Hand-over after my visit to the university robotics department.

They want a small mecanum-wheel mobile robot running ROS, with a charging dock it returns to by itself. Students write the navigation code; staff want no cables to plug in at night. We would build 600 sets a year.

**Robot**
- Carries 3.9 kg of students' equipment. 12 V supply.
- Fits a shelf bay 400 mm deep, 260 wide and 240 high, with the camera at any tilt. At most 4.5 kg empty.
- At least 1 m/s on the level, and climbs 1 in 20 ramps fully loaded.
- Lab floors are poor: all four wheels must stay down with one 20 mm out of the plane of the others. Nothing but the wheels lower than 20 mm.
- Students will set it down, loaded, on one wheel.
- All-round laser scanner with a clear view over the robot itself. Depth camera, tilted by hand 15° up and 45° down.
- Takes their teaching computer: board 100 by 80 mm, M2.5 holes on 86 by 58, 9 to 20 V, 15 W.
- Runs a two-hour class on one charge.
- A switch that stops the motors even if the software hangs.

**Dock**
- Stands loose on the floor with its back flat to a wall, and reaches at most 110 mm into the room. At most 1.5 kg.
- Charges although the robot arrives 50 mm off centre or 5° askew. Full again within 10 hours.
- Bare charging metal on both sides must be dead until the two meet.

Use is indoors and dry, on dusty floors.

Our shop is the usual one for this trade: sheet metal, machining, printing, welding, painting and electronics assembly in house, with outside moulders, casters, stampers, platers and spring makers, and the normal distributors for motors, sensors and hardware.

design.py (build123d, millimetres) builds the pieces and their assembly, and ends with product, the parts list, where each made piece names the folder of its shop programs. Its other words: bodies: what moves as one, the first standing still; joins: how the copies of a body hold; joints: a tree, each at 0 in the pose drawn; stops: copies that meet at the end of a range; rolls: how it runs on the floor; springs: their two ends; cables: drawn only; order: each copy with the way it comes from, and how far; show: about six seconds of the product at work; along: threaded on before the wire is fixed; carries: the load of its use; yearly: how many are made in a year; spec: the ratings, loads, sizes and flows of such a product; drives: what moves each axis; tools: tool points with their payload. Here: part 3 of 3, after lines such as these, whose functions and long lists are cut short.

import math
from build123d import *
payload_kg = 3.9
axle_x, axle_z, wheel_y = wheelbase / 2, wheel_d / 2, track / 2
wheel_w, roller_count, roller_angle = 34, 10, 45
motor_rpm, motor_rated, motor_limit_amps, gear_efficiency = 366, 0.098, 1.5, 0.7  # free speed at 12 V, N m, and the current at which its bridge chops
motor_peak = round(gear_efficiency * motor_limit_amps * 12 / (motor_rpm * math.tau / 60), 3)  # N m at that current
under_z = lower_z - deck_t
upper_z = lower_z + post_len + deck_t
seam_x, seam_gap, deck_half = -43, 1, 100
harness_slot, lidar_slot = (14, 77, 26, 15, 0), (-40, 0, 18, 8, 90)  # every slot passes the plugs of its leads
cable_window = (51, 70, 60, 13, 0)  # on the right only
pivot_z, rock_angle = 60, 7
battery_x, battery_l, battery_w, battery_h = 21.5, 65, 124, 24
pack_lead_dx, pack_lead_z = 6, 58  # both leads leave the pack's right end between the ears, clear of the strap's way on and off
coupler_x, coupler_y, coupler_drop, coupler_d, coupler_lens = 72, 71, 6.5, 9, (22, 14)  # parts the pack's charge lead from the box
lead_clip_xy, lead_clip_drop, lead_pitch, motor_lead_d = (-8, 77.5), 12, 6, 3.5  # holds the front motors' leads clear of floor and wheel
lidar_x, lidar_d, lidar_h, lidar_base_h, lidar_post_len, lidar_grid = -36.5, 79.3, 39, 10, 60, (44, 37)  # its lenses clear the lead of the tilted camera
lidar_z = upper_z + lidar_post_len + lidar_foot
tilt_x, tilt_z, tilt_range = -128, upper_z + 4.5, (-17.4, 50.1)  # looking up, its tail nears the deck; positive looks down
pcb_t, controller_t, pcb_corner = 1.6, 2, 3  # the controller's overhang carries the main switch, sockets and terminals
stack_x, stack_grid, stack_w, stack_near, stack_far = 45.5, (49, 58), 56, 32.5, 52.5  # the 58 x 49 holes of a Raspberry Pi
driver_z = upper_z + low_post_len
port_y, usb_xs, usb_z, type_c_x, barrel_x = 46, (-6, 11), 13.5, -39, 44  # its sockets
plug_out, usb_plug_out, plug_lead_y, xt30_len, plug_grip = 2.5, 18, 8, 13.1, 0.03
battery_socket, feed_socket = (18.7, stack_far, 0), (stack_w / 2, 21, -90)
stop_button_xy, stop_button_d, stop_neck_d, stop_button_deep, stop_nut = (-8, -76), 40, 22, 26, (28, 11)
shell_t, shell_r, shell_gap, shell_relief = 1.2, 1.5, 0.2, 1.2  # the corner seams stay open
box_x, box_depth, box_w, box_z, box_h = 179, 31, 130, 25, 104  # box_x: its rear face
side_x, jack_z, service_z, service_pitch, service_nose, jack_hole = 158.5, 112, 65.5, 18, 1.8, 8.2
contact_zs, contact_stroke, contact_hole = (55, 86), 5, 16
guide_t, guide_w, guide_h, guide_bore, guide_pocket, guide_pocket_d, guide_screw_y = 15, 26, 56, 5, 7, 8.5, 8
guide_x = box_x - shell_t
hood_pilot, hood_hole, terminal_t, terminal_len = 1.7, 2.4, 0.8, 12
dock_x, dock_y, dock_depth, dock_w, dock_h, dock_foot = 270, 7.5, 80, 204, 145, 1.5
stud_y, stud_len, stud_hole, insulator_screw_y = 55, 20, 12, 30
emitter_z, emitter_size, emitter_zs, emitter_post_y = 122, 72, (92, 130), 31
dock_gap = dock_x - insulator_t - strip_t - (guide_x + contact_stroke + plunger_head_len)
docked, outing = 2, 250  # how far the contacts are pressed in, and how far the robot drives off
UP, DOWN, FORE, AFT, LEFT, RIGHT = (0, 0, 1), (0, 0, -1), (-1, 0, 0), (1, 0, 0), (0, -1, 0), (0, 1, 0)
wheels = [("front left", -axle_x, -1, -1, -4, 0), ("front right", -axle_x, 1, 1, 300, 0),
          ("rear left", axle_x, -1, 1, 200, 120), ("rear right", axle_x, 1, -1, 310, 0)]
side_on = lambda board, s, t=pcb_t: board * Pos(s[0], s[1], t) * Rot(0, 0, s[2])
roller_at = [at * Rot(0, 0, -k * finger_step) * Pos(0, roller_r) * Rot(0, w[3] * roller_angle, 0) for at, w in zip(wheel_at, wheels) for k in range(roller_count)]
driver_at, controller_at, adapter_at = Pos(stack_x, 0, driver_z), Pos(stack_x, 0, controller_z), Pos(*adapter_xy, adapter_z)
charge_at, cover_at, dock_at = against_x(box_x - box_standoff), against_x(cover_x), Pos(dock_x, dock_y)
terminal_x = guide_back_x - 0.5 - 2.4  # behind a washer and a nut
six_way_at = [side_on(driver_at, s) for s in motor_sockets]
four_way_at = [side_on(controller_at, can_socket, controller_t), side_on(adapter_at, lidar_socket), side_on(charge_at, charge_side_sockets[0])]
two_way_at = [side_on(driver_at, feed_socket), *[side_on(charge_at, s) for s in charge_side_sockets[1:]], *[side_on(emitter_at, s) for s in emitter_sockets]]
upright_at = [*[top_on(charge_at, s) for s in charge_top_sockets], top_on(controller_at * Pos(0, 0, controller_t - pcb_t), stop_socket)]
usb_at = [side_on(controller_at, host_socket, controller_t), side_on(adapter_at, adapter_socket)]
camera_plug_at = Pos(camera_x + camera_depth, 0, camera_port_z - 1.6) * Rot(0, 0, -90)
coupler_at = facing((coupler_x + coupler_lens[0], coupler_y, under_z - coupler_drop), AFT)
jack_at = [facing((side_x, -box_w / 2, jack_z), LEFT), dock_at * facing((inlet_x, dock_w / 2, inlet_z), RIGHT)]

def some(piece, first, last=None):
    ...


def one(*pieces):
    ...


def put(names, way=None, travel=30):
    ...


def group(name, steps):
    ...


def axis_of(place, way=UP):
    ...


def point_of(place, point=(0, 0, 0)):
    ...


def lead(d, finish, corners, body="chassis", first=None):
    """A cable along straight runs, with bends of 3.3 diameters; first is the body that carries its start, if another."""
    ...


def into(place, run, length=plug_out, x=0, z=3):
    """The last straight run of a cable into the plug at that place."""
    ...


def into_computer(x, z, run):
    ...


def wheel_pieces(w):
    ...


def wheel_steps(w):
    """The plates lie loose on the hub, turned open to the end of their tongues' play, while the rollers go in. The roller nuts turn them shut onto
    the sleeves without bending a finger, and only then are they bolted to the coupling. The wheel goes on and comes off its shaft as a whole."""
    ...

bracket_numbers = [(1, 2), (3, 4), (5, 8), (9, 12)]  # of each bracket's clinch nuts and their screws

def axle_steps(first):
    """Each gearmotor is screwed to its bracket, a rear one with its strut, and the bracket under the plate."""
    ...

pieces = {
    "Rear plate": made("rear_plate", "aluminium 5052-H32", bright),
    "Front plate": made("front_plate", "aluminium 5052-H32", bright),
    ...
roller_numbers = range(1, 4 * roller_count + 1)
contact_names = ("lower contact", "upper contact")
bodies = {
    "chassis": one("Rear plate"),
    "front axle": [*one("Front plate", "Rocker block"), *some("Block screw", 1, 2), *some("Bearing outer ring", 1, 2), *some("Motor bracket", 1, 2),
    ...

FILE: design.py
joints = [
    {"name": "pendulum", "type": "hinge", "on": "chassis", "moves": "front axle", "at": [seam_x, 0, pivot_z], "axis": AFT, "range": [-rock_angle, rock_angle],
     "holds_by": "load", "lifted": True},
    *[{"name": f"{name} wheel", "type": "hinge", "on": "front axle" if x < 0 else "chassis", "moves": f"{name} wheel", "at": [x, side * wheel_y, axle_z], "axis": LEFT}
      for name, x, side, *_ in wheels],
    *[{"name": f"roller {k}", "type": "hinge", "on": f"{wheels[(k - 1) // roller_count][0]} wheel", "moves": f"roller {k}",
       "at": point_of(roller_at[k - 1]), "axis": axis_of(roller_at[k - 1])} for k in roller_numbers],
    {"name": "camera tilt", "type": "hinge", "on": "chassis", "moves": "camera", "at": [tilt_x, 0, tilt_z], "axis": LEFT, "range": tilt_range,
     "holds_by": ["Hinge base-1", "Hinge leaf-1"]},
    {"name": "lidar", "type": "hinge", "on": "chassis", "moves": "lidar rotor", "at": [lidar_x, 0, lidar_z], "axis": UP},
    *[{"name": name, "type": "slide", "on": "chassis", "moves": name, "at": [guide_x, 0, z], "axis": FORE, "range": [0, contact_stroke]}
      for name, z in zip(contact_names, contact_zs)],
    # No joint ties the dock to the robot: it stands on the floor, and this slide is the way that the robot drives off and backs in
    {"name": "dock", "type": "slide", "on": "chassis", "moves": "dock", "at": [dock_x, dock_y, 0], "axis": AFT, "range": [-dock_gap - docked, outing],
     "after": dict.fromkeys(contact_names, docked), "loose": True},
]
stops = [
    *[{"joint": "pendulum", "at": a, "between": ["Rocker block-1", f"Stop dowel-{k}"]} for a, k in ((-rock_angle, 2), (rock_angle, 1))],
    *[{"joint": "camera tilt", "at": a, "between": ["Hinge leaf-1", "Hinge base-1"]} for a in tilt_range],
    *[{"joint": name, "at": a, "between": [f"{piece}-{k + 1}", "Contact guide-1"]} for k, name in enumerate(contact_names)
      for a, piece in ((0, "Contact washer"), (contact_stroke, "Contact plunger"))],
]
pairs = lambda firsts, seconds, how: [[a, b, how] for a, b in zip(firsts, seconds * (len(firsts) // len(seconds)))]
joins = [
    *pairs(some("Roller", 1, 40), some("Roller core", 1, 40), "overmould"),
    *[[bush, f"Roller core-{k}", "press"] for k in roller_numbers for bush in some("Roller bush", 2 * k - 1, 2 * k)],
    *pairs(some("Bearing outer ring", 1, 2) + some("Plate dowel", 1, 2), one("Rocker block"), "press"),
    *pairs(some("Stop dowel", 1, 2) + some("Plate dowel", 3, 4), one("Pivot block"), "press"),
    *[[nut, f"Motor bracket-{w + 1}", "press"] for w in range(4) for nut in some("Bracket nut", *bracket_numbers[w])],
    *pairs(some("Clinch nut", 1, 4), one("Rear plate"), "press"), *pairs(some("Clinch nut", 5, 8), one("Box cover"), "press"),
    *pairs(some("Clinch nut", 9, 10), one("Dock shell"), "press"), *pairs(some("Clinch nut", 11, 12), one("Dock lid"), "press"),
    ["Dock lid-1", "Dock shell-1", "weld"], *pairs(some("Clinch standoff", 1, 4), one("Box shell"), "press"),
    *pairs(some("Clinch standoff", 5, 8), one("Dock back"), "press"),
    *pairs(some("Strip stud", 1, 4), some("Dock strip", 1, 2), "weld"),
    *pairs(some("Battery pad", 1, 2) + one("Lead clip", "Coupler clip"), one("Rear plate"), "glue"),
    ["Coupler socket-1", "Coupler clip-1", "clamp"], ["Coupler plug-1", "Coupler socket-1", "press"],
    ["Box window-1", "Box shell-1", "glue"], ["Dock window-1", "Dock shell-1", "glue"], *pairs(some("Dock foot", 1, 4), one("Dock shell"), "glue"),
    *pairs(some("Cover slot edging", 1, 2), one("Box cover"), "snap"), *pairs(one("Harness slot edging", "Motor slot edging"), one("Rear plate"), "snap"),
    *pairs([*some("Camera slot edging", 1, 3), *one("Tail slot edging", "Window edging")], one("Upper deck"), "snap"),
    ["Jack cap-1", "Jack-1", "press"],
    *pairs([*some("Motor socket", 1, 4), *one("Battery socket", "Power socket", "Stack header")], one("Driver board"), "solder"),
    *pairs([*one("Signal socket", "USB-C socket", "Stack socket", "Terminal block", "Radio socket", "Main switch", "Trimmer", "Display"), "Signal socket-4", "Charge socket-2"],
           one("Controller board"), "solder"),
    *pairs(["Signal socket-2", "USB-C socket-2"], one("Adapter board"), "solder"),
    *pairs(["Signal socket-3", *some("Power socket", 2, 3), *one("CAN socket", "Charge socket")], one("Charge board"), "solder"),
    *pairs(some("Power socket", 4, 5), one("Dock board"), "solder"),
    *pairs(some("Motor plug", 1, 4), some("Motor socket", 1, 4), "press"), ["Battery plug-1", "Battery socket-1", "press"],
    *pairs(some("Signal plug", 1, 4), some("Signal socket", 1, 3) + one("CAN socket"), "press"),
    *pairs(some("Power plug", 1, 7), some("Power socket", 1, 5) + some("Charge socket", 1, 2), "press"),
    *pairs(some("USB-C plug", 1, 3), some("USB-C socket", 1, 2) + one("Camera"), "press"),
    *pairs([*some("USB-A plug", 1, 2), *one("Angled USB-C plug", "Barrel plug")], one("Computer ports"), "press"),
]
order = [
    put(one("Rear plate")), put(some("Clinch nut", 1, 4), UP, 5), put(one("Harness slot edging", "Motor slot edging"), UP, 6), put(one("Lead clip", "Coupler clip"), DOWN, 5),
    group("pivot", [put(one("Pivot block")), put(some("Stop dowel", 1, 2), FORE), put(some("Plate dowel", 3, 4), UP, 10)]),
    put(["@pivot"], DOWN, 40), put(some("Block screw", 3, 4), UP, 12), *axle_steps(2),
    group("front axle", [
        put(one("Front plate")), *axle_steps(0),
        group("rocker", [put(one("Rocker block")), put(some("Plate dowel", 1, 2), UP, 10), put(one("Bearing outer ring", "Bearing inner ring"), FORE, 22),
                         put(one("Pivot spacer"), AFT, 20), put(["Bearing outer ring-2", "Bearing inner ring-2"], AFT, 10), put(one("Pivot pin"), FORE, 70),
                         put(one("Pivot collar"), AFT, 35)]),
        {"put": ["@rocker"], "path": [[0, 0, -2.5], [40, 0, 0]]}, put(some("Block screw", 1, 2), UP, 12), put(some("Ledge screw", 1, 4), UP, 12)]),
    put(["@front axle"], FORE, 40), put(one("Pivot washer"), AFT, 15), put(one("Pivot nut"), AFT, 15),
    put(some("Computer post", 1, 4), UP, 10), put(some("Computer nut", 1, 2), DOWN, 8),
    put([*one("Computer", "Computer cooler", "Computer fan", "Computer ports"), *some("Computer stud", 1, 2)], UP), put(some("Computer screw", 1, 4), UP, 10),
    put([*some("USB-A plug", 1, 2), *one("Angled USB-C plug", "Barrel plug")], RIGHT, 12),
    put(some("Deck post", 1, 4), UP), put(some("Post screw", 1, 4), DOWN, 10),
    *[step for w in range(4) for step in wheel_steps(w)],
    group("contact box", [
        put(one("Box shell")), put(some("Clinch standoff", 1, 4), AFT, 15), put(one("Box window"), FORE, 35),
        put(one("Jack"), LEFT, 15), put(one("Jack nut"), RIGHT, 15), put(one("Jack cap"), LEFT, 6),
        put(one("Service socket"), RIGHT, 5), put(some("Service screw", 1, 2), LEFT, 8),
        group("contacts", [put(one("Contact guide")), put(some("Contact spring", 1, 2), AFT, 15), put(some("Contact plunger", 1, 2), AFT, 35),
                           put(some("Contact washer", 1, 2), FORE, 10), put(some("Contact nut", 1, 2), FORE, 10),
                           put(some("Ring terminal", 1, 2), FORE, 10), put(some("Contact nut", 3, 4), FORE, 10)]),
        put(["@contacts"], FORE, 45), put(some("Guide screw", 1, 2), AFT, 10),
        group("charge board", [put(one("Charge board")), put(["Signal socket-3", *some("Power socket", 2, 3), *one("CAN socket", "Charge socket")], FORE, 10),
                               put(one("Receiver hood"), AFT, 10), put(some("Hood screw", 1, 2), FORE, 10)]),
        put(["@charge board"], FORE, 30), put(some("Box spacer", 1, 4), FORE, 25),
        put(["Signal plug-3", *some("Power plug", 2, 3)], DOWN, 7), put(["Signal plug-4", "Power plug-6"], FORE, 10),
        group("box cover", [put(one("Box cover")), put(some("Clinch nut", 5, 8), AFT, 5), put(some("Cover slot edging", 1, 2), FORE, 6)]),
        put(["@box cover"], FORE, 10), put(some("Cover screw", 1, 4), FORE, 10), put(some("Box arm", 1, 2), FORE, 10), put(some("Box screw", 1, 4), FORE, 10)]),
    group("upper deck", [
        put(one("Upper deck")), put([*some("Camera slot edging", 1, 3), *one("Tail slot edging", "Window edging")], UP, 6),
        put(one("Stop button"), UP), put(one("Stop nut"), DOWN),
        group("camera", [put(one("Camera foot")), put([*some("Hinge base", 1, 2), *some("Hinge leaf", 1, 2)], DOWN, 10), put(some("Leaf screw", 1, 4), UP, 12),
                         put([*one("Camera"), *some("Camera lens", 1, 3)], UP, 10), put(some("Camera screw", 1, 2), DOWN, 15)]),
        put(["@camera"], UP), put(some("Hinge screw", 1, 4), DOWN, 8), put(["USB-C plug-3"], AFT, 8),
        put(some("Adapter post", 1, 4), DOWN, 12), put(some("Board screw", 9, 12), UP, 8),
        group("lidar", [put(one("Lidar base", "Lidar cover", "Lidar rotor")), put(some("Lidar post", 1, 4), DOWN, 10)]),
        put(["@lidar"], UP), put(some("Lidar screw", 1, 4), DOWN, 10),
        group("adapter", [put(one("Adapter board")), put(["Signal socket-2", "USB-C socket-2"], UP, 10)]),
        put(["@adapter"], DOWN, 15), put(some("Board screw", 13, 16), DOWN, 8), put(["Signal plug-2"], FORE, 8), put(["USB-C plug-2"], RIGHT, 8),
        put(some("Driver post", 1, 4), UP, 10), put(some("Board screw", 1, 4), DOWN, 8),
        group("driver", [put(one("Driver board")), put([*some("Motor socket", 1, 4), *one("Battery socket", "Power socket", "Stack header")], UP, 10)]),
        put(["@driver"], UP, 12), put(some("Controller post", 1, 4), UP, 10),
        group("controller", [put(one("Controller board")), put(one("Stack socket", "Trimmer"), DOWN, 10),
                             put([*one("Signal socket", "USB-C socket", "Terminal block", "Radio socket", "Main switch"), "Signal socket-4", "Charge socket-2"], UP, 10),
                             put(one("Display", "Display glass"), UP, 10)]),
        put(["@controller"], UP, 15), put(some("Board screw", 5, 8), UP, 10), put(["Power plug-7"], UP, 7)]),
    put(["@upper deck"], UP, 40), put(some("Post screw", 5, 8), UP, 10),
    # The box slides forward until its cover lies on both struts, which square it
    put(["@contact box"], AFT, 60), put(some("Arm screw", 1, 2), UP, 12),
    *[{"put": some("Arm nut", k), "path": [[0, 0, -9], [10, 0, 0], [0, side * 70, 0]]} for k, side in ((1, -1), (2, 1))],
    # The pack goes in last, under a chassis that the posts and the upper deck have stiffened
    put(some("Battery pad", 1, 2), DOWN), put(one("Battery"), DOWN, 50), put(one("Battery strap"), DOWN, 40), put(some("Strap screw", 1, 4), DOWN, 10),
    {"put": one("Coupler socket"), "path": [[-35, 0, 0], [0, 0, -70]]}, {"put": one("Coupler plug"), "path": [[24, 0, 0], [0, 0, -70]]},
    put([*some("Motor plug", 1, 2), *one("Battery plug", "USB-C plug")], RIGHT, 8), put([*some("Motor plug", 3, 4), *one("Power plug", "Signal plug")], AFT, 8),
    group("dock", [
        put(one("Dock shell")), {"put": some("Clinch nut", 9, 10), "path": [[-5, 0, 0], [0, 0, 25], [40, 0, 0]]},
        group("dock lid", [put(one("Dock lid")), {"put": some("Clinch nut", 11, 12), "path": [[-5, 0, 0], [0, 0, -25]]}]), put(["@dock lid"], UP, 15),
        {"put": one("Dock window"), "path": [[0, 0, -20], [90, 0, 0]]},
        *[step for k in (1, 2) for step in (
            group(f"strip {k}", [put(some("Dock strip", k)), put([f"Strip stud-{k}", f"Strip stud-{k + 2}"], AFT, 10), put(some("Strip insulator", k), AFT, 22),
                                 put([f"Stud nut-{k}", f"Stud nut-{k + 2}"], AFT, 10)]), put([f"@strip {k}"], FORE, 12))],
        put(some("Dock screw", 1, 4), AFT, 10), put(some("Ring terminal", 3, 4), AFT, 8), put(some("Stud nut", 5, 6), AFT, 8),
        put(["Jack-2"], RIGHT, 15), put(["Jack nut-2"], LEFT, 15),
        group("dock back", [
            put(one("Dock back")), put(some("Clinch standoff", 5, 8), AFT, 15),
            group("dock board", [put(one("Dock board")), put([*some("Power socket", 4, 5), *one("Emitter baffle")], FORE, 10), put(some("Hood screw", 3, 4), AFT, 10)]),
            put(["@dock board"], FORE, 10), put(some("Dock screw", 5, 8), FORE, 10), put(some("Power plug", 4, 5), DOWN, 8)]),
        put(["@dock back"], AFT, 80), put(some("Back screw", 1, 4), AFT, 10), put(some("Dock foot", 1, 4), DOWN, 5)]),
    put(["@dock"], AFT, 50),
]

# Supply rails
#   pack   12 V, 15 A, from the battery by the red lead and XT30 to the driver board's 15 A fuse
#   +12 V  15 A, through a transistor that the main switch turns on
#   host   12 V, by a 3 A fuse and a transistor that the controller works; feeds the computer (1.25 A) by its barrel lead
#   VM     12 V, 6 A with four motors at their limit, through a transistor that the stop button opens within 50 ms, with or without the program
#   +5 V   2 A, from a step-down converter behind a 2 A fuse on the driver board; feeds the controller by the stack header, its outlet, and the CAN lead
#   +3.3 V 0.8 A regulators on the driver board (encoders), the controller and the charge board
#   USB    5 V, 0.9 A a port, from the computer; feeds the camera (0.5 A) and the lidar (0.4 A)
#   charge 12.6 V, 2 A, from a mains lithium charger at the dock's jack by its 3 A fuse and transistor, the strips and contacts, or at the box's
#          jack by its 3 A fuse; each way has an ideal diode (20 mV), then come the relay, the shunt, another 3 A fuse and the coupler to the pack
# Loads and inputs
#   each wheel motor and its encoder: one DRV8870 (3.6 A), which holds the motor's 2.8 A stall to 1.5 A, and one timer of the controller, by one
#          six-core lead; the bridge's shunt goes to an analogue input, and a wheel that is jammed or pushing is shut off after 2 s at the limit
#   lidar and its motor: adapter board by a four-core lead, then USB to the computer
#   camera: USB to the computer; controller, with its inertial sensor, display and buzzer: USB to the computer
#   main switch: on the controller, by the stack header to its transistor
#   stop button: by a two-core lead to the controller, where its opening contact works VM's transistor and the timers' break inputs, which short all four motors for the 0.3 s that VM's capacitors keep the bridges alive
#   infrared receivers, contact sensing and relay: charge board, by the CAN lead to the controller; the computer's fan is its own
# On the dock the controller holds the wheels by their encoders against the contact springs (46 of the rated 98 N mm), and shuts the computer
# down with its camera and lidar until the pack is full: 1.75 A is left to charge it. The charge board ends the charge when its shunt reads 0.4 A,
# of which the robot takes 0.25: the pack then stands at 12.5 V, 4.17 V a cell, after about 7 hours
sheath, red, signal = "black rubber", "red rubber", "dark grey rubber"
window_y, upper_run = cable_window[1], driver_z + pcb_t + 3  # where leads rise through the upper deck, and their height at the driver
clip_z, coupler_z = under_z - lead_clip_drop, under_z - coupler_drop
discharge_x, charge_x = battery_x - pack_lead_dx, battery_x + pack_lead_dx
cables = [
    *[lead(motor_lead_d, sheath, [(-73.5, side * 8, 38.9), (-54, side * 8, 31), (-36 - 3 * side, 38 + 4 * side, 33), (-27 - 3 * side, y, clip_z), (x, y, clip_z), (x, y, 88),
                                  (point_of(at)[0], window_y, 116), *into(at, window_y - stack_far - plug_out)], first="front axle")
      for side, x, at in ((-1, 9, six_way_at[0]), (1, 10.5, six_way_at[1])) for y in [lead_clip_xy[1] + side * lead_pitch / 2]],
    *[lead(motor_lead_d, sheath, [(86, side * 6, 60.7), (86, side * 6, 86), (x, y, 116), (x, y, upper_run), *into(at, x - stack_x - stack_w / 2 - plug_out)])
      for side, x, y, at in ((-1, 95.8, 31, six_way_at[2]), (1, 92.2, 38, six_way_at[3]))],
    lead(4.5, red, [(discharge_x, battery_w / 2, pack_lead_z), (discharge_x, 77, pack_lead_z), (discharge_x, 76, 88), (64.2, 72.5, 116),
                    *into(side_on(driver_at, battery_socket), 15, 5, z=2.6)]),
    lead(3, sheath, [*into(two_way_at[0], 10)[::-1], (86, 48, upper_run), (76, window_y, upper_run), (76, window_y, 110), *into_computer(barrel_x, 7.5, 10.5)]),
    lead(3.2, sheath, [*into(usb_at[0], 22, usb_plug_out, z=1.6)[::-1], (36.5, 72.5, 117), *into_computer(usb_xs[1], usb_z, 11.5)]),
    lead(4, sheath, [*into(camera_plug_at, 12, usb_plug_out, z=1.6)[::-1], (-42, 8, 131.5), (-24, 4, 131), (-6, -6, 139), (12, -14, 154), (12, -14, 175), (12, 13, 175),
                     (12, 13, 150), (13, 36, 135), (13, 40, 120), *into_computer(usb_xs[0], usb_z, 10)], first="camera"),
    lead(3, signal, [(*lidar_slot[:2], lidar_z), (*lidar_slot[:2], 108), (-98, -20, 112), *into(four_way_at[1], 13.5)]),
    lead(3.2, sheath, [*into(usb_at[1], 49, usb_plug_out, z=1.6)[::-1], *into_computer(type_c_x, 3.8, 21.8)]),
    lead(3, signal, [*into(four_way_at[0], 11)[::-1], (95, 44, 142), (95, 44, 100), *into(upright_at[0], 30)]),
    lead(2, signal, [(*stop_button_xy, upper_z - stop_button_deep), (*stop_button_xy, 90), (11.5, -40, 90), (11.5, -40, 180), *into(upright_at[2], 12)]),

    lead(3, red, [(charge_x, battery_w / 2, pack_lead_z), (charge_x, 74, pack_lead_z), (46, 74, pack_lead_z), (62, coupler_y, coupler_z), (coupler_x, coupler_y, coupler_z)]),
    lead(3, red, [*[point_of(coupler_at, (0, 0, coupler_lens[1] + run)) for run in (0, 12)], (124, 32, 54), *into(upright_at[1], 21)]),
    lead(2, red, [(terminal_x - 1.6, terminal_len, contact_zs[1]), (terminal_x - 1.6, 19, contact_zs[1]), (157, 19, 28), (160, 43.25, 28), *into(two_way_at[2], 8, x=1.25)],
         first="upper contact"),
    lead(2, sheath, [(terminal_x - 1.6, 0, contact_zs[0] - terminal_len), (terminal_x - 1.6, 0, 32), *into(two_way_at[2], 11.5, x=-1.25)], first="lower contact"),
    lead(2.5, red, [(side_x, 13 - box_w / 2, jack_z), (side_x, -43, jack_z), (154, -30, 92), (154, -11, 32), *into(two_way_at[1], 11.5)]),
    lead(2, signal, [(side_x, 11 + shell_t - box_w / 2, service_z), (side_x, -46, service_z), (151.5, -46, 50), (151.5, -51, 34), *into(four_way_at[2], 9.5)]),
    lead(2.5, red, [point_of(jack_at[1], (0, 0, -13)), point_of(jack_at[1], (0, 0, -35)), *into(two_way_at[3], 25)], "dock"),
    *[lead(2, finish, [point_of(dock_at, (4, stud_y - terminal_len, z)), point_of(dock_at, (4, 30, z)), point_of(dock_at, (12, 22, z - 12)),
                       *into(two_way_at[4], emitter_zs[0] - plug_out - z + 12, x=x)], "dock") for finish, z, x in ((sheath, contact_zs[0], -1.25), (red, contact_zs[1], 1.25))],
]
product = {
    "name": "Mecanum wheel ROS robot with charging dock",
    "yearly": 600,
    "pieces": pieces,
    "bodies": bodies,
    "joins": joins,
    "joints": joints,
    "stops": stops,
    "springs": [{"copy": f"Contact spring-{k + 1}", "from": ["chassis", [guide_x - guide_pocket, 0, z]], "to": [name, [guide_x + contact_stroke, 0, z]]}
                for k, (name, z) in enumerate(zip(contact_names, contact_zs))],
    "rolls": {"along": FORE, "wheels": [[f"{wheels[w][0]} wheel", *[f"Roller-{k}" for k in wheel_pieces(w)[1]]] for w in range(4)]},
    "drives": [*[{"joint": f"{wheels[w][0]} wheel", "by": [f"Gearmotor-{w + 1}", f"Motor shaft-{w + 1}"], "rated": motor_rated, "peak": motor_peak,
                  "speed": 6 * motor_rpm, "brake": False} for w in range(4)],
               {"joint": "lidar", "by": ["Lidar base-1", "Lidar rotor-1"], "rated": 0.005, "peak": 0.015, "speed": 4320, "brake": False}],
    "tools": [{"on": "Upper deck-1", "at": [0, 0, upper_z], "payload_kg": payload_kg}],
    "cables": cables,
    "order": order,
    "show": [{"move": {"roll": outing, "dock": outing, "lidar": 720}, "seconds": 1.6},
             {"move": {"camera tilt": 40, "lidar": 1080}, "seconds": 0.8},
             {"move": {"camera tilt": 0, "lidar": 1440}, "seconds": 0.8},
             {"move": {"roll": -dock_gap, "dock": -dock_gap, "lidar": 2430}, "seconds": 2.2},
             {"move": {"roll": -dock_gap - docked, "dock": -dock_gap - docked, **dict.fromkeys(contact_names, docked), "lidar": 2700}, "seconds": 0.6}],
    "carries": [{"on": ["Upper deck-1"], "newtons": round(9.81 * payload_kg)}],
    "spec": {"grams": 5600, "volts": 12},
}
